A service company inspects quay walls, intake screens, moorings and tanks, and builds its own field equipment. It needs a small tethered underwater vehicle with a camera, lights and a simple gripper. One person carries it to the water's edge, looks at the work on video and brings back small objects, without calling out divers. The company will build 60 vehicles a year.

The vehicle must drive ahead and astern, rise, sink and turn on the spot. It works in sea water and, after re-trimming, in fresh water. It stands upright on deck unaided. One leaking lamp or propulsion unit must not flood the electronics. Crews service it with hand tools.

The existing console supplies isolated, monitored DC. The existing 8 mm tether has two power cores, one signal pair and a moulded right-angle four-pin plug. Its strength braid ends in a 10 mm square collar on the plug's boot.

| Need | Target or limit |
|---|---|
| Depth | 150 m, IP68 |
| Water temperature | 0 to 35 °C |
| Supply | 400 V DC, 500 W |
| Size with gripper, without tether | 600 x 330 x 240 mm |
| Mass in air | 6.0 kg |
| Current to hold against | 0.5 m/s |
| Camera | colour; tilts 60° up and down; sees the gripper at work |
| Gripper opening | 65 mm |
| Grip at the outer end of the gripping faces | 30 N |
| Object held | 1 kg weight in water; may be raised on the tether |
| Snatched up by handle or tether | three times its weight |
| Tether pulled free of a snag | 500 N |
| Set down on a protruding part | its own weight |

---

**What the brief means in numbers**

Sea water at 150 m presses with 1025 x 9.81 x 150 = 1.51 MPa. The vehicle must weigh what it displaces, so every gram of wall takes a gram from the trim. I plan on 53 N in air, within 2% of the final estimate: 159 N for a snatch and 53 N for a set-down. At 60 a year, tooling isn't worthwhile. Pieces are turned, milled, laser-cut or printed.

**1. The pressure hull is also the frame**

An open frame with a foam float is the usual alternative. Hull, gripper space and handle already take 211 of the 240 mm of height, which leaves 29 mm for foam, and the frame adds weight. I weld the side tubes and skids to one 110 x 350 mm tube instead, and handle and gripper bolt on.

The tube is 6061-T6 with a 3 mm wall. Hoop stress is 1.51 x 55 / 3 = 28 MPa, low enough for weld-softened metal, which yields from about 80 MPa. Buckling decides: 2.42E(t/D)^2.5 / (0.92 L/D) gives about 7.3 MPa, nearly five times the load. A 2 mm wall gives 2.6 MPa, too little for a tube pulled by welds. PVC would need about 10.5 mm for equal stiffness and add 0.65 kg, more than all the ballast.

**2. Four thrusters without a hole through the hull**

One lift thruster in a tunnel would suffice, but a 68 mm duct leaves 18 mm on each side of the 104 mm bore, and the electronics could not pass. Two lift thrusters therefore cross side tubes, and two surge thrusters close those tubes astern.

- The side tubes lie 93 mm off centre, so the stern ducts clear the hull by 4 mm.
- The lift thrusters lean 17°, duct outward. They then miss the skids by about 1.7 mm; at 15° they would cut into them.
- Opposed surge thrust turns the vehicle. There is no useful sideways thrust.

**3. Thrust and a shaft seal at 15 bar**

Each 24 V, 80 W brushless motor gives 0.12 N m at 4,000 rpm, or 50 W at the shaft. I estimate 15 N from a 60 mm propeller in a 62 mm duct. In 0.5 m/s the vehicle's own drag is about 0.5 x 1025 x 0.5² x 0.025 m² = 3 N. The tether matters more: broadside it drags some 1.2 N a metre, so two surge thrusters hold about 20 m of it. Deeper in such a current the vehicle misses the brief, and the tether above its last 20 m must be clipped to a weighted line from the surface. The model below doesn't have this line or its weight yet. The weight, one more thing to carry, has to be worked out and tried; until then crews keep to 20 m of tether in such a current.

Two 20 bar lip seals with grease between them close a 4 mm shaft. End shield, stator and nose are bonded into one cartridge, which can be bench-tested. The 316 shaft is soft and wears with its seals; an endurance run at 15 bar must set when to change them. A surge thruster's leak stops at a potted feed-through. A lift thruster's lead enters the hull through a cable penetrator, which seals only the outside of its jacket, so in plain cable a flooded pod's water could creep along the cores into the hull at 15 bar. Both lift leads must therefore be of cable water-blocked down to its strands for 30 bar, twice that pressure. The model still has plain cores in a 4 mm jacket. Before release the blocked leads must be tested with a pod flooded.

**4. Seeing the work**

An acrylic dome of 43 mm radius and 5 mm wall carries 1.51 x 43 / (2 x 5) = 6.5 MPa. It would buckle at about 0.365 x 3,000 x (5 / 43)² = 15 MPa of water pressure, nearly ten times the load. A micro servo tilts the camera ±90° through two equal gears, all in the dry. The gripping faces lie 84 mm below and about 118 mm ahead of the tilt axis, so 35° down shows them. Near 90° the dome's ring fills part of the picture. Two 20 W halogen lamps run straight from 24 V.

**5. A gripper that holds without power**

An M8 screw drives an 8 mm rod through 12 mm, and two links turn that into 39° at each jaw. The hooks open about 74 mm.

- A 300 N pull needs about 300 x 3.6 mm x 0.23 = 0.25 N m at a friction of 0.15. The gear motor is rated at 0.3 N m.
- With the jaws shut, each gets 150 N x 15 mm, or 36 N at the outermost tooth, 62 mm from its pivot, before pin friction.
- The thread's 3° lead angle is below its friction angle, so it needs no brake.
- At the motor's 0.4 N m peak the screw pushes about 480 N into thrust bearings good for 2.2 kN.

The gripper lies between the skids, 19 mm to starboard. This shortens its strap to the skid, and more ballast to port balances it.

**6. Floating level in two kinds of water**

Sealed skids add buoyancy and hold twelve 30 g weights on three of their four tips. I estimate a displacement of 5.38 litres, just afloat in the sea. Fresh water lifts 135 g less; three weights come off, which is 90 g, so the vehicle must float in the sea with at least 45 g to spare. The 5.5 kg estimate, rounded to 0.1 kg, is too coarse to show this (5.38 x 1.025 = 5.51 kg), so a tank must. Two of the three come off the starboard stack, which then needs a shorter screw, M6 x 25. If less than 45 g is to spare, more weights must come off, and which of them keep it level has to be worked out. The rear cap has pockets and seven wells to keep the stern light. A well's 3 mm floor sees 0.75 x 1.51 x 10² / 3² = 13 MPa.

**7. Pulling on the tether, not on its plug**

A metal clamp on a welded pad stops the braid's collar. The 500 N pull acts 9 mm above the pad and tips the clamp over the pad's rear edge, 9.7 mm behind the screws: about 460 N of tension and 500 N of shear, shared by two M3 screws that each bear over 2 kN in tension and 1 kN in shear. The HDPE handle covers the plug. Its grip sees at most about 7 MPa in a snatch (159 N x 104 mm / 4, on a 16 x 15.5 mm bar with edges rounded by 3 mm).

**8. Power and leads**

Four motors, two lamps, gripper and boards draw 384 W. At 93% conversion that is 413 W from the tether. The converter lies on the rear cap, which takes its 29 W of loss to the sea. The boards ride on a tray fixed to that cap. The frame's leads meet the tray in one power plug and one harness plug. No two unlike leads on a board share a plug.

**How the pieces are made**

- Hull, side tubes, pods, skids and bosses: turned 6061, TIG-welded in a jig. Seal bores and ports are cut after welding, because welding moves them; then the frame is coated.
- Wings and webs: laser-cut 5052. Tray: the same, bent.
- Caps, lamp bodies and gripper bodies: turned 6061. Clamps, head and crosshead: milled 6061. Jaws and links: laser-cut and reamed.
- Ducts, propellers and camera base: printed PA12, since their shapes would need moulds.
- Dome: turned and polished acrylic. Skid tips and gears: acetal. Shafts, rod and ballast: 316. Drive nut: phosphor bronze.
- Bought: motors, servo, camera, converter, connectors, bearings, seals, bulbs, sensors and fasteners.

**Assembly and service**

1. Weld, machine, coat and pressure-test the frame; bond in the feed-throughs.
2. Fit the tested thruster cartridges, ducts and propellers, then the lamps and port fittings.
3. Build rear cap, converter, tray, boards and camera as one chassis. Join its two plugs and slide it in from astern.
4. Fit front ring and dome; test under vacuum through the vent.
5. Fit tether plug, handle and tether clamp.
6. Build the gripper, clamp it on and plug it in.
7. Add ballast and skid tips; trim in a tank.

Once its three duct screws are undone, a surge cartridge draws out with duct and propeller, and unplugs. A lift cartridge takes longer, because its lead ends in the harness plug inside the hull.

**Check against the brief**

| Target | Verdict |
|---|---|
| 150 m, IP68 | Hull tube and dome shell meet it by calculation; the dome's seat over its O-ring groove, lamp windows, rear cap, seals and welds to be tested |
| 0 to 35 °C | To be tested, the converter above all |
| 400 V, 500 W | Met at rated load: 413 W |
| 600 x 330 x 240 mm | Met: about 538 x 296 x 211, jaws part open |
| 6.0 kg | Estimated 5.5 kg; to be weighed |
| Sea and fresh water | To be tested in a tank; for fresh water more than three weights may have to come off |
| 0.5 m/s current | To be tested with up to about 20 m of tether in the current; missed with more until part of it is carried |
| Camera | Met: ±90°, gripper in view at 35° |
| 65 mm opening | Met: about 74 mm |
| 30 N grip | Met by calculation: 36 N; pin friction to be tested |
| 1 kg held | To be tested. It hangs nose down and must come up on the tether; even 0.1 kg pitches the vehicle by an estimated 21° (0.1 kg x 287 mm, against 5.5 kg x 12 mm + 0.1 kg x 84 mm) |
| Snatch | Handle grip met: about 7 MPa, where HDPE yields near 25; tether clamp to be tested |
| 500 N on tether | Clamp screws met; pad weld, boot and collar to be tested |
| Set-down | To be tested, jaws and ducts. A jaw's tip puts about 160 MPa in the rod's thread (53 N x 93 mm, jaws part open), against a yield near 205, the weakest metal section found |
| One leak stays local | Lamps and surge thrusters met by separate sealed spaces; lift thrusters open until their leads are water-blocked and tested with a pod flooded |
| 60 a year | Met: no piece needs a mould or die |
| Upright on deck | Met: skids 130 mm apart, resting on tips 357 mm apart, centre of mass about 7 mm ahead of their middle |
| Hand tools | Met: hex keys, spanners, pliers, a screwdriver and the lamp ring's key |

design.py (build123d, millimetres) builds the pieces and their assembly, and ends with product, the parts list, where each made piece names the folder of its shop programs. Part 1 of 3:

FILE: design.py
"""Tethered inspection ROV with a two-jaw gripper. x points forward, -y to starboard; turned pieces lie along their own X."""

import math
from collections import namedtuple

from build123d import *


SIDES = (-1, 1)  # starboard, port
X, Y, Z = Vector(1, 0, 0), Vector(0, 1, 0), Vector(0, 0, 1)
LOW, HIGH = (Align.CENTER, Align.CENTER, Align.MIN), (Align.CENTER, Align.CENTER, Align.MAX)
PITCH = {2: 0.4, 2.5: 0.45, 3: 0.5, 4: 0.7, 5: 0.8, 6: 1, 8: 1.25}  # ISO coarse threads
CLEAR = {2: 2.4, 2.5: 2.9, 3: 3.4, 4: 4.5, 5: 5.5, 6: 6.6}  # ISO 273 medium holes
SINK = 6.72  # head of an ISO 10642 M3 screw
POINT = 0.3  # height of a 118 degree drill point, per diameter

Drilled = namedtuple("Drilled", "at along d depth tap tap_depth pitch countersink ream", defaults=(0, 0, 0, 0, 0))


def tapped(at, along, size, reach, pitch=0):
    """A tapped hole that a screw enters by reach."""
    pitch = pitch or PITCH[size]
    return Drilled(Vector(at), Vector(along), round(size - pitch, 2), reach + 3.5 * pitch, size, reach + 1.6 * pitch, pitch)


def drilled(at, along, d, depth, countersink=0):
    return Drilled(Vector(at), Vector(along), d, depth, countersink=countersink)


def reamed(at, along, d, depth):
    return Drilled(Vector(at), Vector(along), round(d - 0.19, 1), depth + 1, ream=d)


def radial(angle):
    """The way out from the X axis, turned from Y toward Z."""
    return Vector(0, math.cos(math.radians(angle)), math.sin(math.radians(angle)))


def around(x, d, angles):
    """Places on a diameter, each with its way in."""
    return [(X * x + radial(a) * d / 2, -radial(a)) for a in angles]


def stepped(start, *steps, edge=0.4, bore=False):
    """The (x, diameter) points of a turned face, from (diameter, to x) steps. Its proud corners are chamfered."""
    way, points = (-1 if bore else 1), []
    for k, (d, end) in enumerate(steps):
        before = way * (d - steps[k - 1][0]) if k else math.inf
        after = way * (d - steps[k + 1][0]) if k + 1 < len(steps) else math.inf
        first, last = (round(min(edge, rise / 4), 1) if d and rise > 0 else 0 for rise in (before, after))
        points += [(start, d - way * 2 * first), (start + first, d)] if first else [(start, d)]
        points += [(end - last, d), (end, d - way * 2 * last)] if last else [(end, d)]
        start = end
    return points


def flipped(points):
    arcs = [()] + [point[2:] for point in points[:0:-1]]
    return [(-point[0], point[1], *arc) for point, arc in zip(reversed(points), arcs)]


# Hull: the pressure tube, good for 150 m
HULL_D, HULL_END = 110, 175
HULL_BORE = 104
SKID_Z, SKID_Y, SKID_END = 17, 65, 178
HULL_Z = SKID_Z + 84
SEAT_D, SEAT_LENGTH = 105, 27  # H8 seal bores, cut after welding
RELIEF_D, RELIEF_LENGTH, LEAD_IN_R = 106, 8.5, 10  # the O-rings pass the screw holes here unsqueezed
LEAD_IN = math.sqrt(LEAD_IN_R**2 - (LEAD_IN_R - (RELIEF_D - SEAT_D) / 2) ** 2)
HULL_OUT = stepped(-HULL_END, (HULL_D, HULL_END), edge=0.3)
HULL_SEAT = [(HULL_END - SEAT_LENGTH, HULL_BORE), (HULL_END - SEAT_LENGTH, SEAT_D), (HULL_END - RELIEF_LENGTH - LEAD_IN, SEAT_D), (HULL_END - RELIEF_LENGTH, RELIEF_D, LEAD_IN_R), (HULL_END - 0.3, RELIEF_D), (HULL_END, RELIEF_D + 0.6)]
HULL_IN = flipped(HULL_SEAT) + HULL_SEAT
CAP_SCREW_X, CAP_SCREW_ANGLES, CAP_SCREW_LENGTH = 6, (45, 135, 215, 325), 8  # outboard of the seals, and uneven, so that the chassis fits one way up only
PILOT_STEP_D = RELIEF_D - 0.15
CAP_SCREW_REACH = CAP_SCREW_LENGTH - (HULL_D - PILOT_STEP_D) / 2

# Ports: flush bosses, welded into countersunk holes. Face, O-ring recess and M8 x 1 thread are cut after welding.
BOSS_D, BOSS_TOP, BOSS_SINK = 16, 54.4, 3
PORT_THREAD, PORT_PITCH, PORT_LENGTH, PORT_RECESS_D, PORT_RECESS = 8, 1, 7, 10.6, 0.8
PORTS = {"tether": (-82, 90), "depth": (-25, 112), "vent": (42, 153), "starboard": (0, 138), "port": (0, 42)}  # x, and angle up from port
FITTING_D, FITTING_HEIGHT, PENETRATOR_HEIGHT = 12, 3.5, 6


def boss_outside(d, length, top=BOSS_TOP):
    """A boss for a hole of d, whose cone seats in the countersink; its top is x = 0."""
    seat = (HULL_D - BOSS_SINK) / 2 - top
    return [(-length, d - 0.7), (0.3 - length, d - 0.1), (seat - 0.05, d - 0.1), (seat + 0.7, d + 1.4), (0, d + 1.4)]


PORT_BOSS_OUT = boss_outside(BOSS_D, PORT_LENGTH)
PORT_HOLE = tapped((0, 0, 0), -X, PORT_THREAD, PORT_LENGTH + 0.5, PORT_PITCH)
TETHER_BOSS_LENGTH, TETHER_STUD, STUD_FLAT = 5, 10, 3.3  # the tether connector's flat aims it aft, and a nut inside draws it down
TETHER_BOSS_OUT = boss_outside(BOSS_D, TETHER_BOSS_LENGTH)

# Rear cap and front ring: one spigot, with two O-rings of 2.5 cord
SPIGOT_D, SPIGOT_LENGTH, SPIGOT_BORE = SEAT_D - 0.1, 25, 95
HULL_CORD, HULL_GROOVE_D, HULL_GROOVE_WIDTH, HULL_GROOVE_XS = 2.5, 100.9, 3.3, (13, 19)
SPIGOT_OUT = [(0, PILOT_STEP_D), (RELIEF_LENGTH, PILOT_STEP_D), (RELIEF_LENGTH + 1, SPIGOT_D), (SPIGOT_LENGTH - 1.5, SPIGOT_D), (SPIGOT_LENGTH, SPIGOT_D - 1.1)]
PRY_D, PRY_DEPTH, PRY_WIDTH = 25, 4, 2  # two slots for a screwdriver's blade
PRY_Y = HULL_D / 2 - PRY_DEPTH + PRY_D / 2
CAP_RIM, CAP_FLOOR = -8, -1
CAP_PAD, CAP_PAD_D, CAP_BORE = -13, 86, 85  # pad for the blind screws of converter and tray
CAP_OUT = [(CAP_PAD, CAP_PAD_D), (CAP_RIM, CAP_PAD_D + 10), (CAP_RIM, HULL_D - 6), (CAP_RIM + 3, HULL_D, 3), (-0.3, HULL_D), (0, HULL_D - 0.6)] + SPIGOT_OUT
CAP_IN = [(CAP_PAD, 0), (CAP_FLOOR, 0), (CAP_FLOOR, CAP_BORE), (9, CAP_BORE), (12, SPIGOT_BORE), (SPIGOT_LENGTH - 0.5, SPIGOT_BORE), (SPIGOT_LENGTH, SPIGOT_BORE + 1)]
CAP_GROOVES = [(x, HULL_GROOVE_WIDTH, HULL_GROOVE_D) for x in HULL_GROOVE_XS]
CAP_POCKET_R, CAP_POCKET_WIDTH, CAP_POCKET_MARGIN = 41, 12.5, 14  # pockets between the radial screws, which keep the stern light; the margin in degrees
CAP_POCKETS = [(a + CAP_POCKET_MARGIN, (b - a) % 360 - 2 * CAP_POCKET_MARGIN) for a, b in zip(CAP_SCREW_ANGLES, CAP_SCREW_ANGLES[1:] + CAP_SCREW_ANGLES[:1])]  # start and span
CAP_WELL_D, CAP_WELL_DEPTH, CAP_WELL_PITCH = 20, 9, 22  # seven wells in the floor, so that the stern floats in fresh water too; the converter lies on their webs
CAP_WELLS = [X * CAP_FLOOR] + [X * CAP_FLOOR + radial(60 * k) * CAP_WELL_PITCH for k in range(6)]
TRAY_SCREW_Y, TRAY_SCREW_Z = 35.5, 6
# The converter, a half brick, lies in heat paste on the cap's unpainted floor, which the sea cools
CONVERTER, CONVERTER_HOLES = (58, 61, 12.7), [(side * 48.3 / 2, end * 50.8 / 2) for side in SIDES for end in SIDES]
TERMINAL_BLOCK, TERMINAL_Z = (36, 10, 8), 19
ACCESSORY_AT = Vector(CAP_PAD, 0, -36)  # five-pin port
CAP_RADIAL_HOLES = [tapped(*place, 3, CAP_SCREW_REACH) for place in around(CAP_SCREW_X, PILOT_STEP_D, CAP_SCREW_ANGLES)]
CAP_TRAY_HOLES = [tapped((CAP_FLOOR, side * TRAY_SCREW_Y, TRAY_SCREW_Z), -X, 4, 7) for side in SIDES]
CAP_CONVERTER_HOLES = [tapped((CAP_FLOOR, y, z), -X, 3, 20 - CONVERTER[2]) for y, z in CONVERTER_HOLES]
CAP_PORT = tapped(ACCESSORY_AT, X, PORT_THREAD, CAP_FLOOR - CAP_PAD + 1, PORT_PITCH)

DOME_R, DOME_WALL = 43, 5
DOME_FLANGE_D, DOME_FLANGE = 91, 4
DOME_BORE = 2 * (DOME_R - DOME_WALL)
DOME_OUT = [(-DOME_FLANGE, DOME_FLANGE_D), (-0.3, DOME_FLANGE_D), (0, DOME_FLANGE_D - 0.6), (0, 2 * DOME_R), (DOME_R, 0, DOME_R)]
DOME_IN = [(-DOME_FLANGE, DOME_BORE), (0, DOME_BORE), (DOME_BORE / 2, 0, DOME_BORE / 2)]
RING_FACE, RETAINER_THICK = 4, 3
DOME_X = HULL_END + RING_FACE
DOME_SEAT = RING_FACE - DOME_FLANGE
RING_OUT = flipped(SPIGOT_OUT) + stepped(0, (HULL_D, RING_FACE), edge=0.3)
RING_IN = [(-SPIGOT_LENGTH, SPIGOT_BORE + 1), (0.5 - SPIGOT_LENGTH, SPIGOT_BORE), (-12, SPIGOT_BORE), (-9, DOME_BORE)] + stepped(-9, (DOME_BORE, DOME_SEAT), (DOME_FLANGE_D + 0.4, RING_FACE), bore=True)[2:]
RING_GROOVES = [(-x - width, width, d) for x, width, d in CAP_GROOVES]
DOME_CORD, DOME_GROOVE_D, DOME_GROOVE_WIDTH, DOME_GROOVE_DEPTH = 2.5, 80, 3.4, 2
RETAINER_SCREWS = [radial(30 + 60 * k) * 49 for k in range(6)]
RING_RADIAL_HOLES = [tapped(*place, 3, CAP_SCREW_REACH) for place in around(-CAP_SCREW_X, PILOT_STEP_D, CAP_SCREW_ANGLES)]
RING_FACE_HOLES = [tapped(at + X * RING_FACE, -X, 3, CAP_SCREW_LENGTH - RETAINER_THICK) for at in RETAINER_SCREWS]
RETAINER_OUT = stepped(0, (HULL_D, RETAINER_THICK), edge=0.3)
RETAINER_IN = stepped(0, (2 * DOME_R + 0.6, RETAINER_THICK), edge=0.3, bore=True)
RETAINER_HOLES = [drilled(at + X * RETAINER_THICK, -X, CLEAR[3], RETAINER_THICK + 2, SINK) for at in RETAINER_SCREWS]

# Handle: its rear leg hides the tether's plug and keeps it on its connector
HANDLE_THICK, HANDLE_TOE, HANDLE_SHOULDER, HANDLE_TOP, HANDLE_ROUND = 16, 115, 53, 110, 3
HANDLE_BASE, HANDLE_HEEL = HULL_D / 2 - 1, -94
TOE_TOP = HANDLE_BASE + 5
LEG_SLOPE = (HANDLE_TOP - TOE_TOP) / (HANDLE_TOE - HANDLE_SHOULDER)
HEEL_TOP = TOE_TOP + LEG_SLOPE * (HANDLE_TOE + HANDLE_HEEL)
HANDLE_OUTLINE = [(HANDLE_HEEL, HANDLE_BASE, 0), (HANDLE_TOE, HANDLE_BASE, 0), (HANDLE_TOE, TOE_TOP, 4), (HANDLE_SHOULDER, HANDLE_TOP, 20), (-HANDLE_SHOULDER, HANDLE_TOP, 20), (HANDLE_HEEL, HEEL_TOP, 4)]
WINDOW_LENGTH, WINDOW_HEIGHT, WINDOW_Z, WINDOW_R = 104, 23, 83, 9
HANDLE_SCREW_X, HANDLE_SEAT_Z, HANDLE_COUNTERBORE = 61, 72.5, 9
HANDLE_BOSS_D, PILOT_D, PILOT_HEIGHT = 14, 10, 9.5
HANDLE_BOSS_OUT = boss_outside(HANDLE_BOSS_D, 4.5) + [(0, PILOT_D - 0.3)] + stepped(0, (PILOT_D - 0.3, PILOT_HEIGHT))[2:]
HANDLE_BOSS_HOLE = tapped(X * PILOT_HEIGHT, -X, 5, 7.5)
TETHER_D, TETHER_Z, TETHER_PLUG_TOP, TETHER_BOOT, BOOT_D, GRIPPER_BOOT = 8, 60, 70, 34, 8.6, 14
TETHER_X = PORTS["tether"][0]

# The handle's rear toe is a clamp that takes the tether's pull into the hull. It squeezes the plug's boot on a welded pad,
# behind a collar of the boot in which the tether's aramid braid ends
TOE_FRONT, TOE_WIDTH, TOE_SCREW_X, TOE_SCREW_Y, TOE_SEAT_Z, TOE_NOTCH, TOE_FLARE_X, TOE_FLARE_R = HANDLE_HEEL - 0.5, 19, -104, 6.5, 65.5, 6, -106, 8
BOOT_COLLAR, BOOT_COLLAR_LENGTH = 10, 4
PAD_BOSS_D, PAD_BOSS_TOP, PAD_BOSS_LENGTH = 18, TETHER_Z - TETHER_D / 2, 11
PAD_BOSS_OUT = boss_outside(PAD_BOSS_D, PAD_BOSS_LENGTH, PAD_BOSS_TOP)
PAD_BOSS_HOLES = [tapped(Y * side * TOE_SCREW_Y, -X, 3, 16 - TOE_SEAT_Z + PAD_BOSS_TOP) for side in SIDES]
TOE_OUTLINE = [(-HANDLE_TOE, PAD_BOSS_TOP, 0), (TOE_FRONT, PAD_BOSS_TOP, 0), (TOE_FRONT, HEEL_TOP - 0.5, 1), (-HANDLE_TOE, TOE_TOP, 2)]
TOE_HOLES = [drilled((TOE_SCREW_X, side * TOE_SCREW_Y, PAD_BOSS_TOP), Z, CLEAR[3], TOE_SEAT_Z - PAD_BOSS_TOP + 0.5) for side in SIDES]

# Side tubes and skids, all of 32 mm tube, and the wings
TUBE_D, TUBE_BORE, SIDE_Y, SEAM_X = 32, 28, 93, 17
CONDUIT_D, CONDUIT_SHOULDER, CONDUIT_BORE, CONDUIT_X = 12, 14, 8, 33  # ways for the leads, whose shoulders space the side tubes
CONDUIT_START, CONDUIT_END = HULL_BORE / 2, SIDE_Y - TUBE_BORE / 2
FEED_LENGTH = CONDUIT_END - CONDUIT_START + 2  # a potted feed-through shuts each conduit, so that a flooded lamp or thruster leaves the hull dry
FLAT = 1.5  # thickness of a lead whose cores lie side by side
CONDUIT_OUT = stepped(0, (CONDUIT_D - 0.1, HULL_D / 2 - CONDUIT_START), (CONDUIT_SHOULDER, SIDE_Y - TUBE_D / 2 - CONDUIT_START), (CONDUIT_D - 0.1, CONDUIT_END - CONDUIT_START), edge=0.3)
CONDUIT_IN = stepped(0, (CONDUIT_BORE, CONDUIT_END - CONDUIT_START), edge=0.5, bore=True)
WING_LENGTH, WING_THICK, WING_Z = 112, 2, 10
WING_ROOT, WING_TIP = math.sqrt((HULL_D / 2) ** 2 - WING_Z**2), SIDE_Y - math.sqrt((TUBE_D / 2) ** 2 - WING_Z**2)
CANT = 17  # lean of the lift thrusters
WING_NOTCH_Y, WING_NOTCH_D = SIDE_Y - (WING_Z + WING_THICK / 2) * math.tan(math.radians(CANT)), 28.7
WEB_LENGTH, WEB_THICK = 168, 3
WEB_WIDTH = math.hypot(SKID_Y, HULL_Z - SKID_Z) - (HULL_D + TUBE_D) / 2
HULL_BOSSES = [(x, angle, BOSS_D) for x, angle in PORTS.values()] + [(end * HANDLE_SCREW_X, 90, HANDLE_BOSS_D) for end in SIDES] + [(TOE_SCREW_X, 90, PAD_BOSS_D)]
HULL_BOSS_HOLES = [drilled(*around(x, HULL_D, [angle])[0], d, 9, d + BOSS_SINK) for x, angle, d in HULL_BOSSES]
ANODE_D, ANODE_THICK = 20, 8  # zinc, on a bare spot of the port web
HULL_CONDUIT_HOLES = [drilled(*place, CONDUIT_D, 9) for end in SIDES for place in around(end * CONDUIT_X, HULL_D, (0, 180))]
HULL_SCREW_HOLES = [drilled(*place, CLEAR[3], 5, SINK) for end in SIDES for place in around(end * (HULL_END - CAP_SCREW_X), HULL_D, CAP_SCREW_ANGLES)]

# Plug joint of the 32 mm tubes: one O-ring of 2 mm cord, with screws outboard of it in a relief that the ring passes unsqueezed
PLUG_SEAT, PLUG_LENGTH, PLUG_SCREW_X, CORD, GROOVE_WIDTH = 28.5, 16, 4.5, 2, 2.7
PLUG_RELIEF, PLUG_RELIEF_LENGTH, SMALL_LEAD_IN = 29.5, 7, 1.4
PLUG_D, PLUG_STEP_D = PLUG_SEAT - 0.05, PLUG_RELIEF - 0.1
PLUG_OUT = [(-PLUG_LENGTH, PLUG_D - 1), (SMALL_LEAD_IN - PLUG_LENGTH, PLUG_D), (-PLUG_RELIEF_LENGTH - 0.5, PLUG_D), (-PLUG_RELIEF_LENGTH, PLUG_STEP_D), (0, PLUG_STEP_D)]
PLUG_GROOVE = (-12.7, GROOVE_WIDTH, 25.3)


def plug_seat(end):
    relief = end - PLUG_RELIEF_LENGTH
    return [(end - PLUG_LENGTH - 2, TUBE_BORE), (end - PLUG_LENGTH - 1.5, PLUG_SEAT), (relief - SMALL_LEAD_IN, PLUG_SEAT), (relief, PLUG_RELIEF), (end - 0.2, PLUG_RELIEF), (end, PLUG_RELIEF + 0.4)]


def tube_holes(x, angles, d=TUBE_D):
    return [drilled(*place, CLEAR[3], 4) for place in around(x, d, angles)]


def plug_holes(x, angles, screw=5):
    """Blind holes for screws of this length."""
    return [tapped(*place, 3, screw - (TUBE_D - PLUG_STEP_D) / 2) for place in around(x, PLUG_STEP_D, angles)]


DIAGONALS, BOTH_SIDES = (45, 135, 225, 315), (0, 180)
SKID_OUT = stepped(-SKID_END, (TUBE_D, SKID_END), edge=0.3)
SKID_IN = flipped(plug_seat(SKID_END)) + plug_seat(SKID_END)
SKID_HOLES = [hole for end in SIDES for hole in tube_holes(end * (SKID_END - PLUG_SCREW_X), [90])]
TIP_D, TIP_LENGTH = 2 * SKID_Z, 15
TIP_OUT = PLUG_OUT + [(0, TIP_D), (1, TIP_D), (1 + TIP_LENGTH, 0, (SKID_Z**2 + TIP_LENGTH**2) / (2 * TIP_LENGTH))]
TIP_SCREW_HOLES = plug_holes(-PLUG_SCREW_X, [90], 8)
TIP_BALLAST_HOLE = tapped(X * -PLUG_LENGTH, X, 6, 14)
BALLAST_D, BALLAST_LENGTH = 27, 7
# Weights and screw on each skid tip, rear pair first. They bring the centre of mass under that of buoyancy, 7 ahead of mid length,
# and leave the vehicle just afloat in sea water; the port stack balances the gripper.
# For fresh water the stern weight and two of the starboard stack come off
BALLAST = [(0, 0), (1, 20), (4, 40), (7, 60)]
BALLAST_OUT = stepped(0, (BALLAST_D, BALLAST_LENGTH), edge=0.8)
BALLAST_IN = stepped(0, (CLEAR[6], BALLAST_LENGTH), bore=True, edge=0)

# Thruster: X runs toward the propeller, from where a lift pod crosses its side tube.
# End shield, stator and nose are bonded into one cartridge, which lies in heat paste and draws out once the duct's screws are undone.
SURGE_X = -77  # that origin for the stern thrusters
POD_D, POD_TOP, POD_END, COLLAR_START, MOUTH_D = 27, -38, 32, 19, 28
MOTOR_BORE, POD_FLOOR, LEAD_Y = 24, POD_TOP + PORT_LENGTH, 7.5
POD_RELIEF, POD_RELIEF_X = 25, 24.5  # the nose's O-ring passes the screw holes unsqueezed
DUCT_SCREW_X, DUCT_SCREW_ANGLES = 27, (60, 180, 300)  # between the struts, one of them outboard
POD_OUT = stepped(POD_TOP, (POD_D, TUBE_D / 2), (MOUTH_D, POD_END), edge=0.3)  # its shoulder stops on the side tube
POD_SEAT = [(POD_FLOOR, MOTOR_BORE), (POD_RELIEF_X - SMALL_LEAD_IN, MOTOR_BORE), (POD_RELIEF_X, POD_RELIEF), (POD_END - 0.3, POD_RELIEF), (POD_END, POD_RELIEF + 0.6)]
POD_IN = [(POD_TOP, 0), (POD_FLOOR, 0)] + POD_SEAT
POD_HOLES = tube_holes(DUCT_SCREW_X, DUCT_SCREW_ANGLES, MOUTH_D)
POD_PORT = tapped((POD_TOP, LEAD_Y, 0), X, PORT_THREAD, PORT_LENGTH + 0.5, PORT_PITCH)
LEAD_ROOM_D, LEAD_ROOM_END, CROSS_BORE = 22, -23, POD_D + 0.1
STERN_TUBE_OUT = stepped(SURGE_X - POD_END, (MOUTH_D, SURGE_X - COLLAR_START), (TUBE_D, SEAM_X), (TUBE_BORE - 0.1, SEAM_X + 5), edge=0.3)
STERN_TUBE_IN = [(SURGE_X - x, d) for x, d in reversed(POD_SEAT)] + [(SURGE_X - POD_FLOOR, LEAD_ROOM_D), (LEAD_ROOM_END, LEAD_ROOM_D), (LEAD_ROOM_END + POINT * LEAD_ROOM_D, 0), (SEAM_X + 5, 0)]
SHAFT_D, BEARING_D, BEARING_WIDTH = 4, 9, 4  # 684 bearing
JOURNAL_D, NOSE_BEARING_D, NOSE_BEARING_WIDTH, NOSE_BEARING_X = 5, 11, 5, 19  # 685 bearing, which passes clear over the seals' track
SHIELD_START, SHIELD_END, STATOR_LENGTH, ROTOR_D, ROTOR_BORE, ROTOR_START, ROTOR_END = -28, -22, 35, 14, 5, -20, 12
STATOR_END, WINDING_D, WINDING_LENGTH = SHIELD_END + STATOR_LENGTH, 21.5, 2.5  # its potted end windings
CARTRIDGE_D, LIP_BORE, ROTOR_SEAT = MOTOR_BORE - 0.04, WINDING_D + 0.04, ROTOR_BORE - 0.03
SHIELD_OUT = stepped(SHIELD_START, (CARTRIDGE_D, SHIELD_END + WINDING_LENGTH), edge=0.2)
SHIELD_IN = stepped(SHIELD_START, (7, SHIELD_END - BEARING_WIDTH - 0.3), (BEARING_D, SHIELD_END), (LIP_BORE, SHIELD_END + WINDING_LENGTH), edge=0.2, bore=True)
SHIELD_LEAD_HOLE = drilled((SHIELD_START, LEAD_Y, 0), X, 4.7, SHIELD_END - SHIELD_START + 0.5)  # the lead is bonded in a sleeve, which takes any pull off the winding
CARTRIDGE_PLUG, CARTRIDGE_PLUG_Y = (10, 4.5, 14), 6.5  # of the stern cartridges
NOSE_START, NOSE_END, NOSE_SHOULDER = STATOR_END - WINDING_LENGTH, 54, NOSE_BEARING_X + NOSE_BEARING_WIDTH
SEAL_D, SEAL_WIDTH, SEAL_X, SPACER_LENGTH = 10, 4, 41, 4.5  # two lip seals, packed with grease between
NOSE_STEP_D = POD_RELIEF - 0.2
NOSE_OUT = [(NOSE_START, CARTRIDGE_D - 0.4), (NOSE_START + 0.6, CARTRIDGE_D), (POD_RELIEF_X - 0.5, CARTRIDGE_D), (POD_RELIEF_X, NOSE_STEP_D), (POD_END, NOSE_STEP_D), (POD_END, MOUTH_D - 0.6), (POD_END + 0.3, MOUTH_D), (37, MOUTH_D), (NOSE_END, 15, 26)]
NOSE_IN = stepped(NOSE_START, (LIP_BORE, STATOR_END), (NOSE_BEARING_D + 1, NOSE_BEARING_X - 1), (NOSE_BEARING_D + 0.03, NOSE_SHOULDER), (9, NOSE_SHOULDER + 0.5), (7, SEAL_X), (SEAL_D, NOSE_END), edge=0.2, bore=True)
NOSE_GROOVE = (17.5, GROOVE_WIDTH, 20.8)
NOSE_HOLES = [tapped(*place, 3, 8 - (TUBE_D - NOSE_STEP_D) / 2) for place in around(DUCT_SCREW_X, NOSE_STEP_D, DUCT_SCREW_ANGLES)]
SPACER_OUT = stepped(0, (SEAL_D - 0.1, SPACER_LENGTH), edge=0.2)
SPACER_IN = stepped(0, (7, SPACER_LENGTH), edge=0, bore=True)
HUB_D, HUB_START, HUB_END, DRIVE_PIN_X, DRIVE_PIN_D, DRIVE_PIN_LENGTH, SHAFT_END = 14, 55, 69, 57, 1.5, 10, 76
SHAFT_THREAD_START = HUB_END - 3
SHAFT_STEPS = [(SHAFT_D, SHIELD_END), (ROTOR_SEAT, ROTOR_END), (6, NOSE_BEARING_X), (JOURNAL_D, NOSE_SHOULDER)]
SEAL_TRACK_X = SEAL_X - 2
SHAFT_TAPERS = [(NOSE_SHOULDER, JOURNAL_D), (NOSE_SHOULDER + 0.5, JOURNAL_D - 0.2), (SEAL_TRACK_X - 1, JOURNAL_D - 0.2), (SEAL_TRACK_X, SHAFT_D)]
SHAFT_OUT = stepped(SHIELD_END - BEARING_WIDTH, *SHAFT_STEPS, edge=0.3)[:-2] + SHAFT_TAPERS + [(SHAFT_END - 0.3, SHAFT_D), (SHAFT_END, SHAFT_D - 0.6)]
SHAFT_PIN_HOLE = drilled((DRIVE_PIN_X, SHAFT_D / 2, 0), -Y, DRIVE_PIN_D + 0.05, SHAFT_D + 1)
PROP_D, PROP_PITCH, BLADES = 60, 54, 3
BLADE = [(5, 10, 2.6), (12, 14, 2.3), (19, 19, 1.9), (25, 21, 1.6), (31, 17, 1.4)]  # radius, chord, thickness
BLADE_EDGE = 1  # thickness of the round leading and trailing edges
DUCT_D, DUCT_BORE, DUCT_START, DUCT_END, STRUT_THICK, STRUTS = 68, 62, 46, 82, 4.5, 3  # section of the struts
DUCT_WALL = [(DUCT_START, DUCT_D - 3.6, 0.8), (DUCT_START, DUCT_D, 0.8), (DUCT_END - 14, DUCT_D, 60), (DUCT_END, DUCT_D - 3, 0.7), (DUCT_END, DUCT_BORE, 0.7), (DUCT_START + 8, DUCT_BORE, 15)]
COLLAR_BORE = MOUTH_D + 0.5
COLLAR_HOLES = tube_holes(DUCT_SCREW_X, DUCT_SCREW_ANGLES)
STRUT = [(COLLAR_START, 15), (DUCT_START + 1, 33), (DUCT_START + 13, 33), (COLLAR_START + 12, 15)]

# Lamp: X = 0 is the end of its tube
LAMP_X, LAMP_HEAD = 159, 16
LAMP_TUBE_OUT = stepped(SEAM_X, (TUBE_D, LAMP_X), edge=0.5)
LAMP_TUBE_IN = [(SEAM_X, TUBE_BORE)] + plug_seat(LAMP_X)
LAMP_TUBE_HOLES = tube_holes(LAMP_X - PLUG_SCREW_X, DIAGONALS) + [drilled((CONDUIT_X, TUBE_D / 2, 0), -Y, CONDUIT_D, 9)]
LAMP_TAIL, LAMP_TAIL_D, SOCKET_D, SOCKET_LENGTH, BULB_D, BULB_LENGTH = -31, 18, 12, 9, 9.5, 25  # G4 capsule and socket
GLASS_D, GLASS_X, GLASS_THICK, APERTURE, GLAND_D, LAMP_THREAD, LAMP_THREAD_X = 24, 4, 5, 21, 26.4, 28, 12
GLAND_X = GLASS_X + GLASS_THICK - 2
LAMP_OUT = stepped(LAMP_TAIL, (LAMP_TAIL_D, -PLUG_LENGTH))[:-2] + [(-PLUG_LENGTH, LAMP_TAIL_D)] + PLUG_OUT + stepped(0, (TUBE_D, LAMP_HEAD))
SOCKET_END, BULB_HOLE = LAMP_TAIL + SOCKET_LENGTH, BULB_D + 1
MIRROR_START, MIRROR_END, MIRROR_R = -5.5, 2, 28  # polished; the arc follows a parabola whose focus is the filament, 8 behind the bulb's tip
LAMP_REAR_IN = [(LAMP_TAIL, SOCKET_D + 0.6), (LAMP_TAIL + 0.3, SOCKET_D), (SOCKET_END, SOCKET_D), (SOCKET_END, BULB_HOLE)]
LAMP_FRONT_IN = [(MIRROR_START, BULB_HOLE), (MIRROR_END, APERTURE, MIRROR_R), (GLASS_X, APERTURE), (GLASS_X, GLASS_D + 0.3), (GLAND_X, GLASS_D + 0.3), (GLAND_X, GLAND_D), (LAMP_THREAD_X, GLAND_D), (LAMP_THREAD_X, LAMP_THREAD), (LAMP_HEAD, LAMP_THREAD)]
LAMP_IN = LAMP_REAR_IN + LAMP_FRONT_IN
LAMP_RELIEF = (LAMP_THREAD_X - 2, 2, LAMP_THREAD + 0.3)
SOCKET_SCREW_X = LAMP_TAIL + SOCKET_LENGTH / 2
LAMP_HOLES = plug_holes(-PLUG_SCREW_X, DIAGONALS) + [tapped((SOCKET_SCREW_X, 0, LAMP_TAIL_D / 2), -Z, 3, 4)]
LAMP_RING_OUT = stepped(GLASS_X + GLASS_THICK, (GLAND_D - 0.2, LAMP_THREAD_X), (LAMP_THREAD, LAMP_HEAD))
LAMP_RING_IN = [(GLASS_X + GLASS_THICK, APERTURE), (LAMP_HEAD, APERTURE + 3)]
KEY_SLOT_WIDTH, KEY_SLOT_DEPTH = 2, 1.2  # for the ring's key

# Tray, from the hull's axis
TRAY_START, TRAY_END, TRAY_WIDTH, TRAY_THICK, TRAY_TOP, TRAY_FLANGE_TOP, TRAY_BEND = CAP_FLOOR - HULL_END, 138, 70, 3, -6, 12, 3
LEG_INNER, LEG_OUTER, LEG_ROOT, LEG_CORNER = 30, 40.5, -160, 3  # two legs, astride the converter
TONGUE_X, TONGUE_WIDTH, TRAY_CORNER = 119, 28, 8
TRAY_WINDOWS = [(-74, 22, 22), (24, 36, 40), (85, 42, 32)]  # middle, length, width
STANDOFF_D, STANDOFF_LENGTH, BOARD_THICK = 4.2, 8, 1.6
BOARD_Z = TRAY_TOP - TRAY_THICK + STANDOFF_LENGTH
DRIVE_BOARD_X, DRIVE_BOARD, CONTROL_BOARD_X, CONTROL_BOARD, BOARD_MARGIN = -5, (110, 64), 85, (62, 56), 4
# Screwed to the tray by two ears: middle and turn, then length, width and height
FUSE_AT, FUSE_HOLDER = (-143, 0, 90), (44, 13, 15)
HARNESS_AT, HARNESS_SOCKET = (-98, 0, 90), (42, 10, 22)
POWER_AT, POWER_SOCKET = (-120, -26, 0), (14, 10, 22)
EAR_LENGTH, EAR_HEIGHT = 8, 5
CLIP_X, CLIP_ANGLE, CLIP_LENGTH, CLIP_WIDTH, WALL_R = -56, 9, 12, 21, 46  # the frame's leads run along the hull's wall, clear of the chassis as it slides
PROBE_AT, DESICCANT_AT, DESICCANT = (53, 0), (107, 0), (26, 50, 9)
BASE_SCREWS = [(123, -5), (133, -5)]
# Mated plugs and sockets on the boards: length, width, height, and places from each board's middle
MOTOR_PLUG, LAMP_PLUG, SUPPLY_PLUG = (11.8, 8.5, 14.5), (7.4, 5.8, 10), (15.6, 8, 20)
LINK_PLUG, GRIPPER_PLUG = (17.5, 4.2, 7), (9.9, 5.8, 10)
SIGNAL_POLES, SIGNAL_PITCH = {"probe": 2, "servo": 3, "depth": 4, "camera": 5, "tether": 6}, 1.25  # no two alike, so that each lead fits its own socket only
SIGNAL_SIZES = {name: ((poles - 1) * SIGNAL_PITCH + 3, *LINK_PLUG[1:]) for name, poles in SIGNAL_POLES.items()}
PLUG_Y = 25.5
MOTOR_PLUGS = [(x, side * PLUG_Y, 0) for x in (-28, -5) for side in SIDES]
LAMP_PLUGS = [(CONDUIT_X - DRIVE_BOARD_X, side * PLUG_Y, 0) for side in SIDES]
GRIPPER_PLUG_AT = (24, PLUG_Y, 0)  # three poles, so that it can't be swapped with a lamp's
SUPPLY_PLUG_AT, DRIVE_LINK_AT, CONTROL_LINK_AT = (-48, 0, 90), (49, 0, 90), (-25, 0, 90)
DRIVER_Y, DRIVER, THERMAL_PAD = 14.5, (5, 7, 1), (15, 15, BOARD_Z - TRAY_TOP)  # vias and a pad under each driver take its heat into the tray
HEAT_SINK = (6.3, 8, 4.8)  # on top of each driver, and narrow enough to stay clear of its capacitors
DRIVERS = [(x, math.copysign(DRIVER_Y, y), turn) for x, y, turn in MOTOR_PLUGS]
POWER_LEADS = [(x + 3.96 * k, math.copysign(PLUG_Y - 0.5, y), 1.7) for x, y, turn in MOTOR_PLUGS for k in (-1, 0, 1)] + [(SUPPLY_PLUG_AT[0], side * 3.6, 4.5) for side in SIDES]  # JST VH and XT60
SIGNAL_PLUGS = {"tether": (-12.5, 23, 0), "depth": (-14, -23, 0), "probe": (0, -23, 0), "camera": (26, -14, 90), "servo": (26, 8, 90)}


def board_holes(size):
    return [(end * (size[0] / 2 - BOARD_MARGIN), side * (size[1] / 2 - BOARD_MARGIN)) for end in SIDES for side in SIDES]


def ear_holes(size):
    return [(end * (size[0] + EAR_LENGTH) / 2, 0) for end in SIDES]


STANDOFFS = [(x + u, v) for x, size in ((DRIVE_BOARD_X, DRIVE_BOARD), (CONTROL_BOARD_X, CONTROL_BOARD)) for u, v in board_holes(size)]
EAR_SCREWS = [(x, y + u) if turn else (x + u, y) for (x, y, turn), size in ((FUSE_AT, FUSE_HOLDER), (HARNESS_AT, HARNESS_SOCKET), (POWER_AT, POWER_SOCKET)) for u, v in ear_holes(size)]
TRAY_HOLES = [tapped((x, y, TRAY_TOP), -Z, 3, TRAY_THICK + 1) for x, y in EAR_SCREWS + BASE_SCREWS + [PROBE_AT]] + [drilled((x, y, TRAY_TOP), -Z, STANDOFF_D, TRAY_THICK + 2) for x, y in STANDOFFS]

# Camera tilt, from the dome's centre
CAMERA_SIDE, CAMERA_BACK, CAMERA_FRONT, LENS_D, LENS_END = 26, -10, 8, 14, 24
CRADLE_Y, CRADLE_HEIGHT, CRADLE_BACK, CRADLE_FRONT, CRADLE_GAP = 19, 16, -14, 6, 30
PIN_D, PIN_SEAT, GEAR_PIN_X, CAMERA_LEAD_Y = 3, 2.95, -8, -9
CAMERA_SCREWS = [(3, side * 4.5) for side in SIDES]
CRADLE_BACK_HOLES = [drilled((CRADLE_BACK, y, z), X, CLEAR[2], 6) for y, z in CAMERA_SCREWS] + [drilled((CRADLE_BACK, CAMERA_LEAD_Y, 0), X, 5, 6)]
CRADLE_PIN_HOLES = [reamed((0, side * CRADLE_Y, 0), Y * -side, PIN_SEAT, 6) for side in SIDES] + [reamed((GEAR_PIN_X, CRADLE_Y, 0), -Y, PIN_SEAT, 6)]
MODULE, TEETH, GEAR_WIDTH, BACKLASH = 1, 30, 4, 0.15
GEAR_CENTRES = MODULE * TEETH
CRADLE_GEAR_IN = stepped(0, (PIN_SEAT, GEAR_WIDTH), edge=0, bore=True)
CRADLE_GEAR_HOLE = reamed((GEAR_WIDTH, GEAR_PIN_X, 0), -X, PIN_SEAT, GEAR_WIDTH + 1)
SPLINE_D, SPLINE_DEPTH = 4.8, 2.5  # the servo's 21-tooth spline
SERVO_GEAR_IN = [(0, SPLINE_D + 0.5), (0.3, SPLINE_D - 0.1), (SPLINE_DEPTH, SPLINE_D - 0.1), (SPLINE_DEPTH, CLEAR[2]), (GEAR_WIDTH, CLEAR[2])]
SERVO_LENGTH, SERVO_WIDTH, SERVO_AXIS, SERVO_UP, SERVO_DOWN, SERVO_COLLAR, SERVO_SPLINE, SERVO_EAR = 22.8, 12.2, 6.1, 6.8, 15.9, 4, 3, 2.5
SERVO_MIDDLE = SERVO_AXIS - SERVO_LENGTH / 2
SERVO_SCREWS = [SERVO_MIDDLE + end * 13.9 for end in SIDES]
SERVO_Y = CRADLE_Y + SPLINE_DEPTH - SERVO_UP - SERVO_COLLAR - SERVO_SPLINE
MASK_D, MASK_BACK, MASK_THICK, MASK_WINDOW, CHEEK_THICK, CHEEK_HEIGHT, RIB_THICK, FOOT_THICK, FOOT_WIDTH = DOME_BORE - 0.6, -11, 3, 48, 4, 14, 7.5, 3, 24
CHEEK_YS = (-CRADLE_Y - 0.4, CRADLE_Y + GEAR_WIDTH + 0.4)
CHEEK_HOLES = [drilled((0, y + side * CHEEK_THICK, 0), Y * -side, PIN_D + 0.3, CHEEK_THICK + 1) for side, y in zip(SIDES, CHEEK_YS)]

# Gripper: in the plane of the skids, strapped to the starboard one; X = 0 lies between its thrust bearings
GRIP_Y, ARM_D, ARM_END, ARM_SHOULDER, STROKE = -19, 22, 220, 42, 12
ARM_START, ARM_TAIL_D, PLATE_BORE, PLATE_BORE_END, NUT_BORE, ROD_WAY = -22, 27.5, 22, -10, 14, 8.5
THRUST_BORE, THRUST_D, THRUST_WIDTH, THRUST_WASHER = 10, 18, 5.5, 1.5  # two stainless SF10-18M, one for each way
SCREW_COLLAR_D, SCREW_COLLAR_START, SCREW_COLLAR_END = 15, -1.5, 0.5
THRUST_END = SCREW_COLLAR_END + THRUST_WIDTH
BUFFER_BORE, BUFFER_THICK = 10, 2  # a polyurethane washer at each end of the nut's bore takes up the motor's run-on, so that the nut can't jam
NUT_START, NUT_END = THRUST_END + BUFFER_THICK, 42
NUT_BORE_END = NUT_END + STROKE + BUFFER_THICK
ROD_D, ROD_SEAL_D, ROD_SEAL_WIDTH, ROD_SEAL_X, DEEP_BORE, DEEP_BORE_END = 8, 12, 3, 212.5, 11, 121
ROD_GLAND, ROD_LAND = ROD_SEAL_WIDTH + 0.5, 1.5  # each U-cup has a gland of its own, and the land between them bears the outer one's heel
ROD_SEAL_GROOVE = (ROD_SEAL_X - ROD_LAND - ROD_GLAND, ROD_GLAND, ROD_SEAL_D)
ARM_OUT = stepped(ARM_START, (ARM_TAIL_D, 0))[:2] + [(ARM_SHOULDER - PLUG_LENGTH, ARM_TAIL_D)] + [(ARM_SHOULDER + x, d) for x, d in PLUG_OUT[1:]] + [(ARM_SHOULDER, TUBE_D), (ARM_SHOULDER + 3, TUBE_D), (ARM_SHOULDER + 9, ARM_D), (ARM_END - 0.4, ARM_D), (ARM_END, ARM_D - 0.8)]
ARM_REAR_IN = stepped(ARM_START, (PLATE_BORE, PLATE_BORE_END), (THRUST_D + 0.05, THRUST_END), (NUT_BORE, NUT_BORE_END), bore=True)[:-2] + [(NUT_BORE_END, NUT_BORE), (NUT_BORE_END, DEEP_BORE), (DEEP_BORE_END, DEEP_BORE)]
ARM_FRONT_IN = [(ROD_SEAL_X, ROD_WAY), (ROD_SEAL_X, ROD_SEAL_D), (ARM_END - 1, ROD_SEAL_D), (ARM_END, ROD_SEAL_D + 0.6)]
ARM_IN = ARM_REAR_IN + [(DEEP_BORE_END + POINT * (DEEP_BORE - ROD_WAY), ROD_WAY)] + ARM_FRONT_IN
ARM_GROOVE = (ARM_SHOULDER + PLUG_GROOVE[0], *PLUG_GROOVE[1:])
CIRCLIP_GROOVE = (SCREW_COLLAR_START - THRUST_WIDTH - 1.1, 1.1, 19)  # DIN 472 18 x 1
PLATE_SCREW_X, PLATE_SCREW_D, HUB_SCREW_X, KEY_X, HEAD_SCREW_Y = ARM_START + 4, ARM_TAIL_D - 0.4, -12.5, 24, 8.5
ARM_SIDE_HOLES = plug_holes(ARM_SHOULDER - PLUG_SCREW_X, BOTH_SIDES) + [drilled(*place, CLEAR[3], 4.5, SINK + 0.4) for place in around(PLATE_SCREW_X, ARM_TAIL_D, BOTH_SIDES)]
ARM_SIDE_HOLES += [drilled((HUB_SCREW_X, 0, ARM_TAIL_D / 2), -Z, 3.4, 5), reamed((KEY_X, 0, ARM_TAIL_D / 2), -Z, PIN_D + 0.03, 9)]  # the key pin is free in its hole and the housing keeps it in
ARM_END_HOLES = [tapped((ARM_END, side * HEAD_SCREW_Y, 0), -X, 2.5, 6.5) for side in SIDES]
MOTOR_FACE, MOTOR_D, MOTOR_LENGTH, GEARBOX_LENGTH, MOTOR_BOSS, MOTOR_SHAFT_D, MOTOR_SHAFT_LENGTH = ARM_START - 2, 22, 64, 22, 12, 4, 15
MOTOR_SCREWS = [radial(45 + 90 * k) * 8.5 for k in range(4)]
PLATE_END = MOTOR_FACE + 9
PLATE_OUT = stepped(MOTOR_FACE, (ARM_TAIL_D, ARM_START), (PLATE_BORE - 0.05, PLATE_END))
PLATE_IN = stepped(MOTOR_FACE, (MOTOR_BOSS, PLATE_END), bore=True, edge=0.3)
PLATE_HOLES = [drilled(at + X * PLATE_END, -X, 2.7, 11) for at in MOTOR_SCREWS] + [tapped(*place, 3, 5.5) for place in around(PLATE_SCREW_X, PLATE_BORE - 0.05, BOTH_SIDES)]
SCREW_D, SCREW_START, SCREW_END, SCREW_HUB_D = 8, -20, 28, THRUST_BORE - 0.02  # M8 lead screw
SCREW_RELIEF = (THRUST_END - 2.5, 2.5, 6.2)
SCREW_OUT = stepped(SCREW_START, (SCREW_HUB_D, SCREW_COLLAR_START), (SCREW_COLLAR_D, SCREW_COLLAR_END), (SCREW_HUB_D, SCREW_RELIEF[0]), (SCREW_D, SCREW_END), edge=0.4)
SCREW_HOLES = [reamed(X * SCREW_START, X, MOTOR_SHAFT_D, 11.5), tapped((HUB_SCREW_X, 0, SCREW_HUB_D / 2), -Z, 3, 3)._replace(depth=5.6, tap_depth=4.8)]
NUT_D, NUT_SLOT_WIDTH, NUT_SLOT_DEPTH = NUT_BORE - 0.15, PIN_D + 0.2, 1.7
NUT_SLOT_XS = (KEY_X - STROKE - 1, KEY_X + 1)
ROD_STUD, ROD_STUD_LENGTH = 6, 8
NUT_OUT = stepped(NUT_START, (NUT_D, NUT_END), edge=0.3)
NUT_HOLES = [tapped(X * NUT_START, X, SCREW_D, SCREW_END - NUT_START), tapped(X * NUT_END, -X, ROD_STUD, ROD_STUD_LENGTH)]
HOUSING_START = -112
HOUSING_OUT = stepped(HOUSING_START, (TUBE_D, ARM_SHOULDER), edge=0.3)
HOUSING_IN = flipped(plug_seat(-HOUSING_START)) + plug_seat(ARM_SHOULDER)
HOUSING_HOLES = tube_holes(HOUSING_START + PLUG_SCREW_X, BOTH_SIDES) + tube_holes(ARM_SHOULDER - PLUG_SCREW_X, BOTH_SIDES)
END_PLUG_FACE = 4
END_PLUG_OUT = PLUG_OUT + stepped(0, (TUBE_D, END_PLUG_FACE), edge=0.6)
END_PLUG_IN = [(-PLUG_LENGTH, 12), (END_PLUG_FACE - PORT_LENGTH, 12), (END_PLUG_FACE - PORT_LENGTH, PORT_THREAD), (END_PLUG_FACE - PORT_RECESS, PORT_THREAD), (END_PLUG_FACE - PORT_RECESS, PORT_RECESS_D), (END_PLUG_FACE, PORT_RECESS_D)]
END_PLUG_HOLES = plug_holes(-PLUG_SCREW_X, BOTH_SIDES)
HEAD_LENGTH, HEAD_WIDTH, HEAD_HEIGHT, EAR_WIDTH, BUSH_D, HEAD_COUNTERBORE = 12, 29, 16, 9, 10, (5.3, 2.5)
BUSH_OUT = stepped(ROD_SEAL_X + ROD_GLAND, (ROD_SEAL_D - 0.05, ARM_END), (BUSH_D - 0.05, ARM_END + HEAD_LENGTH), edge=0.3)
BUSH_IN = stepped(ROD_SEAL_X + ROD_GLAND, (ROD_D + 0.1, ARM_END + HEAD_LENGTH), edge=0, bore=True)
CROSSHEAD_X, CROSSHEAD_BODY, ROD_PITCH = 235, 8.5, 1
ROD_THREAD_START, ROD_END = CROSSHEAD_X - 1.5, CROSSHEAD_X + ROD_D  # the thread runs out without a neck; it sets the jaws' closing
ROD_OUT = stepped(NUT_END - ROD_STUD_LENGTH, (ROD_STUD, NUT_END), (ROD_D, ROD_END), edge=0.6)
ROD_RELIEF = (NUT_END - 2, 2, 4.6)
JAW_THICK, JAW_GAP, JAW_PIN_D, JAW_BOSS, LINK_WIDTH = 4, 0.2, 4, 10, 8
JAW_LEVEL, FORK_SLOT = JAW_THICK + JAW_GAP / 2, JAW_THICK + 0.3
FORK_Z = (JAW_THICK + JAW_GAP) / 2  # middle of the starboard slot; the port one lies as far below
PIVOT, HEEL, ANCHOR = Vector(249, 9), Vector(262, 24), Vector(ARM_END + HEAD_LENGTH / 2, 24)  # of the port jaw, which lies below
LINK_LENGTH = (HEEL - ANCHOR).length
JAW_OUTLINE = [(0, 0, 0), (13, 15, 0), (15, 19.5, 0), (20, 19.5, 6), (69, -5, 8), (77, -20, 2), (72.5, -23.5, 2), (66, -10, 1.5)]  # from the pivot
JAW_OUTLINE += [(62 - 3.5 * k, -10 + 1.5 * (k % 2), 0) for k in range(9)] + [(32, -10, 1), (27, 2, 8), (11, 3, 6), (4, -3, 0)]  # teeth
LINK_PIN_GRIP, JAW_PIN_GRIP = 2 * JAW_LEVEL + 0.3, HEAD_HEIGHT + 0.3
E_CLIP_GROOVE = (0.65, 3.2)  # DIN 6799 3.2

HEAD_HOLES = [reamed(X * (ARM_END + HEAD_LENGTH), -X, BUSH_D, HEAD_LENGTH + 2)] + [drilled((ARM_END + HEAD_LENGTH, side * HEAD_SCREW_Y, 0), -X, CLEAR[2.5], HEAD_LENGTH + 1) for side in SIDES]
HEAD_PIN_HOLES = [reamed((ANCHOR.X, side * ANCHOR.Y, JAW_LEVEL), -Z, JAW_PIN_D, 2 * JAW_LEVEL + 1) for side in SIDES]
CROSSHEAD_PIN_HOLES = [reamed((PIVOT.X, side * PIVOT.Y, HEAD_HEIGHT / 2), -Z, JAW_PIN_D, HEAD_HEIGHT + 1) for side in SIDES]
CROSSHEAD_ROD_HOLE = tapped(X * CROSSHEAD_X, X, ROD_D, CROSSHEAD_BODY + 3, ROD_PITCH)
JAW_HOLES = [reamed(at + Z * JAW_THICK, -Z, JAW_PIN_D, JAW_THICK + 1) for at in (Vector(), HEEL - PIVOT)]
LINK_HOLES = [reamed((x, 0, JAW_THICK), -Z, JAW_PIN_D, JAW_THICK + 1) for x in (0, LINK_LENGTH)]

# The gripper's two clamps on the starboard web, and its strap round the starboard skid
WEB_WAY = Vector(0, -SKID_Y, SKID_Z - HULL_Z).normalized()
WEB_FACE = WEB_WAY.cross(X)  # outboard
GRIP_FROM_HULL = Vector(0, GRIP_Y, SKID_Z - HULL_Z)
CLAMP_X, CLAMP_WIDTH, CLAMP_ARM, LUG_END, SLIT, CLAMP_SCREW_X = 68, 20, 12, 4.5, 2, 5
ARM_CLAMP = (29, 19.5, 12)  # the band's diameter, the pinch screw's distance from the axis, and the width over the lugs
HOUSING_CLAMP = (2 * SKID_Z, 20, 20)  # its band is thin, to stay within the skids, so wide lugs lead the screw's pull straight into it
CLAMP_REACH = -GRIP_FROM_HULL.dot(WEB_FACE) - WEB_THICK / 2
WEB_SCREW_Y = GRIP_FROM_HULL.dot(WEB_WAY) - HULL_D / 2
WEB_SCREW_XS = [end * CLAMP_X + way * CLAMP_SCREW_X for end in SIDES for way in SIDES]
STRAP_X, STRAP_WIDTH, STRAP_EYE_D, STRAP_BRIDGE, STRAP_SCREW_Y = 120, 6, 26, 16, 25  # the bridge bears its screw between the two eyes
STRAP_SPAN, STRAP_CHEEK = GRIP_Y + SKID_Y, (STRAP_BRIDGE - SLIT) / 2
STRAP_HOLES = [drilled((0, STRAP_SCREW_Y, STRAP_BRIDGE / 2), -Z, CLEAR[3], STRAP_CHEEK + 0.5), tapped((0, STRAP_SCREW_Y, -STRAP_BRIDGE / 2), Z, 3, STRAP_CHEEK)._replace(depth=STRAP_CHEEK + 1.2)]


def half_section(outside, inside=None):
    """What is revolved about X, from (x, diameter) points. A third number is the radius of an arc that reaches the point."""
    inside = inside or [(outside[0][0], 0), (outside[-1][0], 0)]
    with BuildSketch() as section:
        with BuildLine():
            for points in (outside, inside, [outside[0][:2], inside[0][:2]], [outside[-1][:2], inside[-1][:2]]):
                for a, b in zip(points, points[1:]):
                    if len(b) == 3:
                        RadiusArc((a[0], a[1] / 2), (b[0], b[1] / 2), b[2])
                    elif math.dist(a[:2], b) > 1e-6:
                        Line((a[0], a[1] / 2), (b[0], b[1] / 2))
        make_face()
    return section.sketch


def outline(corners, plane=Plane.XY):
    """A face from (u, v, corner radius) points."""
    with BuildSketch() as flat:
        Polygon(*[corner[:2] for corner in corners], align=None)
        for u, v, r in corners:
            if r:
                fillet(flat.vertices().sort_by_distance((u, v, 0))[0], r)
    return plane * flat.sketch


def cut_grooves(*grooves, to=HULL_D):
    """Grooves (x, width, root diameter), open toward the diameter to."""
    for x, width, d in grooves:
        revolve(half_section([(x, max(d, to)), (x + width, max(d, to))], [(x, min(d, to)), (x + width, min(d, to))]), Axis.X, mode=Mode.SUBTRACT)


def cut_holes(holes):
    for hole in holes:
        d = hole.ream or hole.d
        wall = [(0, hole.tap), (hole.tap_depth, hole.tap), (hole.tap_depth, d)] if hole.tap else [(0, d)]
        if hole.countersink:
            wall = [(0, hole.countersink), ((hole.countersink - d) / 2, d)]
        section = half_section(wall + [(hole.depth, d), (hole.depth + POINT * d, 0)])
        revolve(along(hole.at, hole.along) * section, Axis(hole.at, hole.along), mode=Mode.SUBTRACT)


def cut_port_recess(port):
    with Locations(facing(port.at, port.along)):
        Cylinder(PORT_RECESS_D / 2, 2 * PORT_RECESS, mode=Mode.SUBTRACT)


def cut_pry_slots(x):
    with Locations(*[facing((x, side * PRY_Y, 0), X) for side in SIDES]):
        Cylinder(PRY_D / 2, PRY_WIDTH, align=LOW, mode=Mode.SUBTRACT)


def facing(at, way):
    """The place that lays a piece's Z along way."""
    way = Vector(way)
    return Plane(at, x_dir=X if abs(way.X) < 0.5 else Y, z_dir=way).location


def along(at, way, up=None):
    """The place that lays a piece's X along way."""
    way = Vector(way)
    return Plane(at, x_dir=way, z_dir=up or (Z if abs(way.X) > 0.5 else X)).location


def make_hull():
    with BuildPart() as hull:
        revolve(half_section(HULL_OUT, HULL_IN), Axis.X)
        cut_holes(HULL_BOSS_HOLES + HULL_CONDUIT_HOLES + HULL_SCREW_HOLES)
    return hull.part


def make_port_boss():
    with BuildPart() as boss:
        revolve(half_section(PORT_BOSS_OUT), Axis.X)
        cut_holes([PORT_HOLE])
        cut_port_recess(PORT_HOLE)
    return boss.part


def flatted_hole():
    with BuildSketch(Plane.YZ) as hole:
        Circle(PORT_THREAD / 2 + 0.05)
        with Locations((0, STUD_FLAT + 0.05)):
            Rectangle(PORT_THREAD, PORT_THREAD, align=(Align.CENTER, Align.MIN), mode=Mode.SUBTRACT)
    return hole.sketch


def make_tether_boss():
    with BuildPart() as boss:
        revolve(half_section(TETHER_BOSS_OUT), Axis.X)
        extrude(flatted_hole(), -TETHER_BOSS_LENGTH, mode=Mode.SUBTRACT)
        cut_port_recess(PORT_HOLE)
    return boss.part


def make_clamp_boss():
    with BuildPart() as boss:
        revolve(half_section(PAD_BOSS_OUT), Axis.X)
        cut_holes(PAD_BOSS_HOLES)
    return boss.part


def make_handle_boss():
    with BuildPart() as boss:
        revolve(half_section(HANDLE_BOSS_OUT), Axis.X)
        cut_holes([HANDLE_BOSS_HOLE])
    return boss.part


def make_conduit():
    with BuildPart() as conduit:
        revolve(half_section(CONDUIT_OUT, CONDUIT_IN), Axis.X)
    return conduit.part


def lift_way(side):
    return Vector(0, side * math.sin(math.radians(CANT)), -math.cos(math.radians(CANT)))


def stern_tube_holes(side):
    screws = tube_holes(SURGE_X - DUCT_SCREW_X, [angle + 90 + 90 * side for angle in DUCT_SCREW_ANGLES], MOUTH_D)
    return screws + [drilled((-CONDUIT_X, -side * TUBE_D / 2, 0), Y * side, CONDUIT_D, 10)]


def make_starboard_thruster_tube():
    with BuildPart() as tube:
        revolve(half_section(STERN_TUBE_OUT, STERN_TUBE_IN), Axis.X)
        with Locations(facing((0, 0, 0), lift_way(-1))):
            Hole(CROSS_BORE / 2)
        cut_holes(stern_tube_holes(-1))
    return tube.part


def make_port_thruster_tube():
    with BuildPart() as tube:
        mirror(make_starboard_thruster_tube(), about=Plane.XZ)
    return tube.part


def make_lamp_tube():
    with BuildPart() as tube:
        revolve(half_section(LAMP_TUBE_OUT, LAMP_TUBE_IN), Axis.X)
        cut_holes(LAMP_TUBE_HOLES)
    return tube.part


def make_lift_pod():
    with BuildPart() as pod:
        revolve(half_section(POD_OUT, POD_IN), Axis.X)
        cut_holes(POD_HOLES + [POD_PORT])
        cut_port_recess(POD_PORT)
    return pod.part


def make_wing():
    with BuildPart() as wing:
        with BuildSketch():
            with Locations((0, WING_ROOT)):
                Rectangle(WING_LENGTH, WING_TIP - WING_ROOT, align=(Align.CENTER, Align.MIN))
            with Locations((0, WING_NOTCH_Y)):
                Circle(WING_NOTCH_D / 2, mode=Mode.SUBTRACT)
        extrude(amount=WING_THICK)
    return wing.part


def make_skid_web():
    with BuildPart() as web:
        with BuildSketch():
            Rectangle(WEB_LENGTH, WEB_WIDTH, align=(Align.CENTER, Align.MIN))
            with Locations(*[(x, WEB_SCREW_Y) for x in WEB_SCREW_XS]):  # the gripper goes on either side
                Circle(CLEAR[4] / 2, mode=Mode.SUBTRACT)
        extrude(amount=WEB_THICK)
    return web.part


def make_skid():
    with BuildPart() as skid:
        revolve(half_section(SKID_OUT, SKID_IN), Axis.X)
        cut_holes(SKID_HOLES)
    return skid.part


def make_skid_tip():
    with BuildPart() as tip:
        revolve(half_section(TIP_OUT), Axis.X)
        cut_grooves(PLUG_GROOVE)
        cut_holes(TIP_SCREW_HOLES + [TIP_BALLAST_HOLE])
    return tip.part


def make_ballast_weight():
    with BuildPart() as weight:
        revolve(half_section(BALLAST_OUT, BALLAST_IN), Axis.X)
    return weight.part
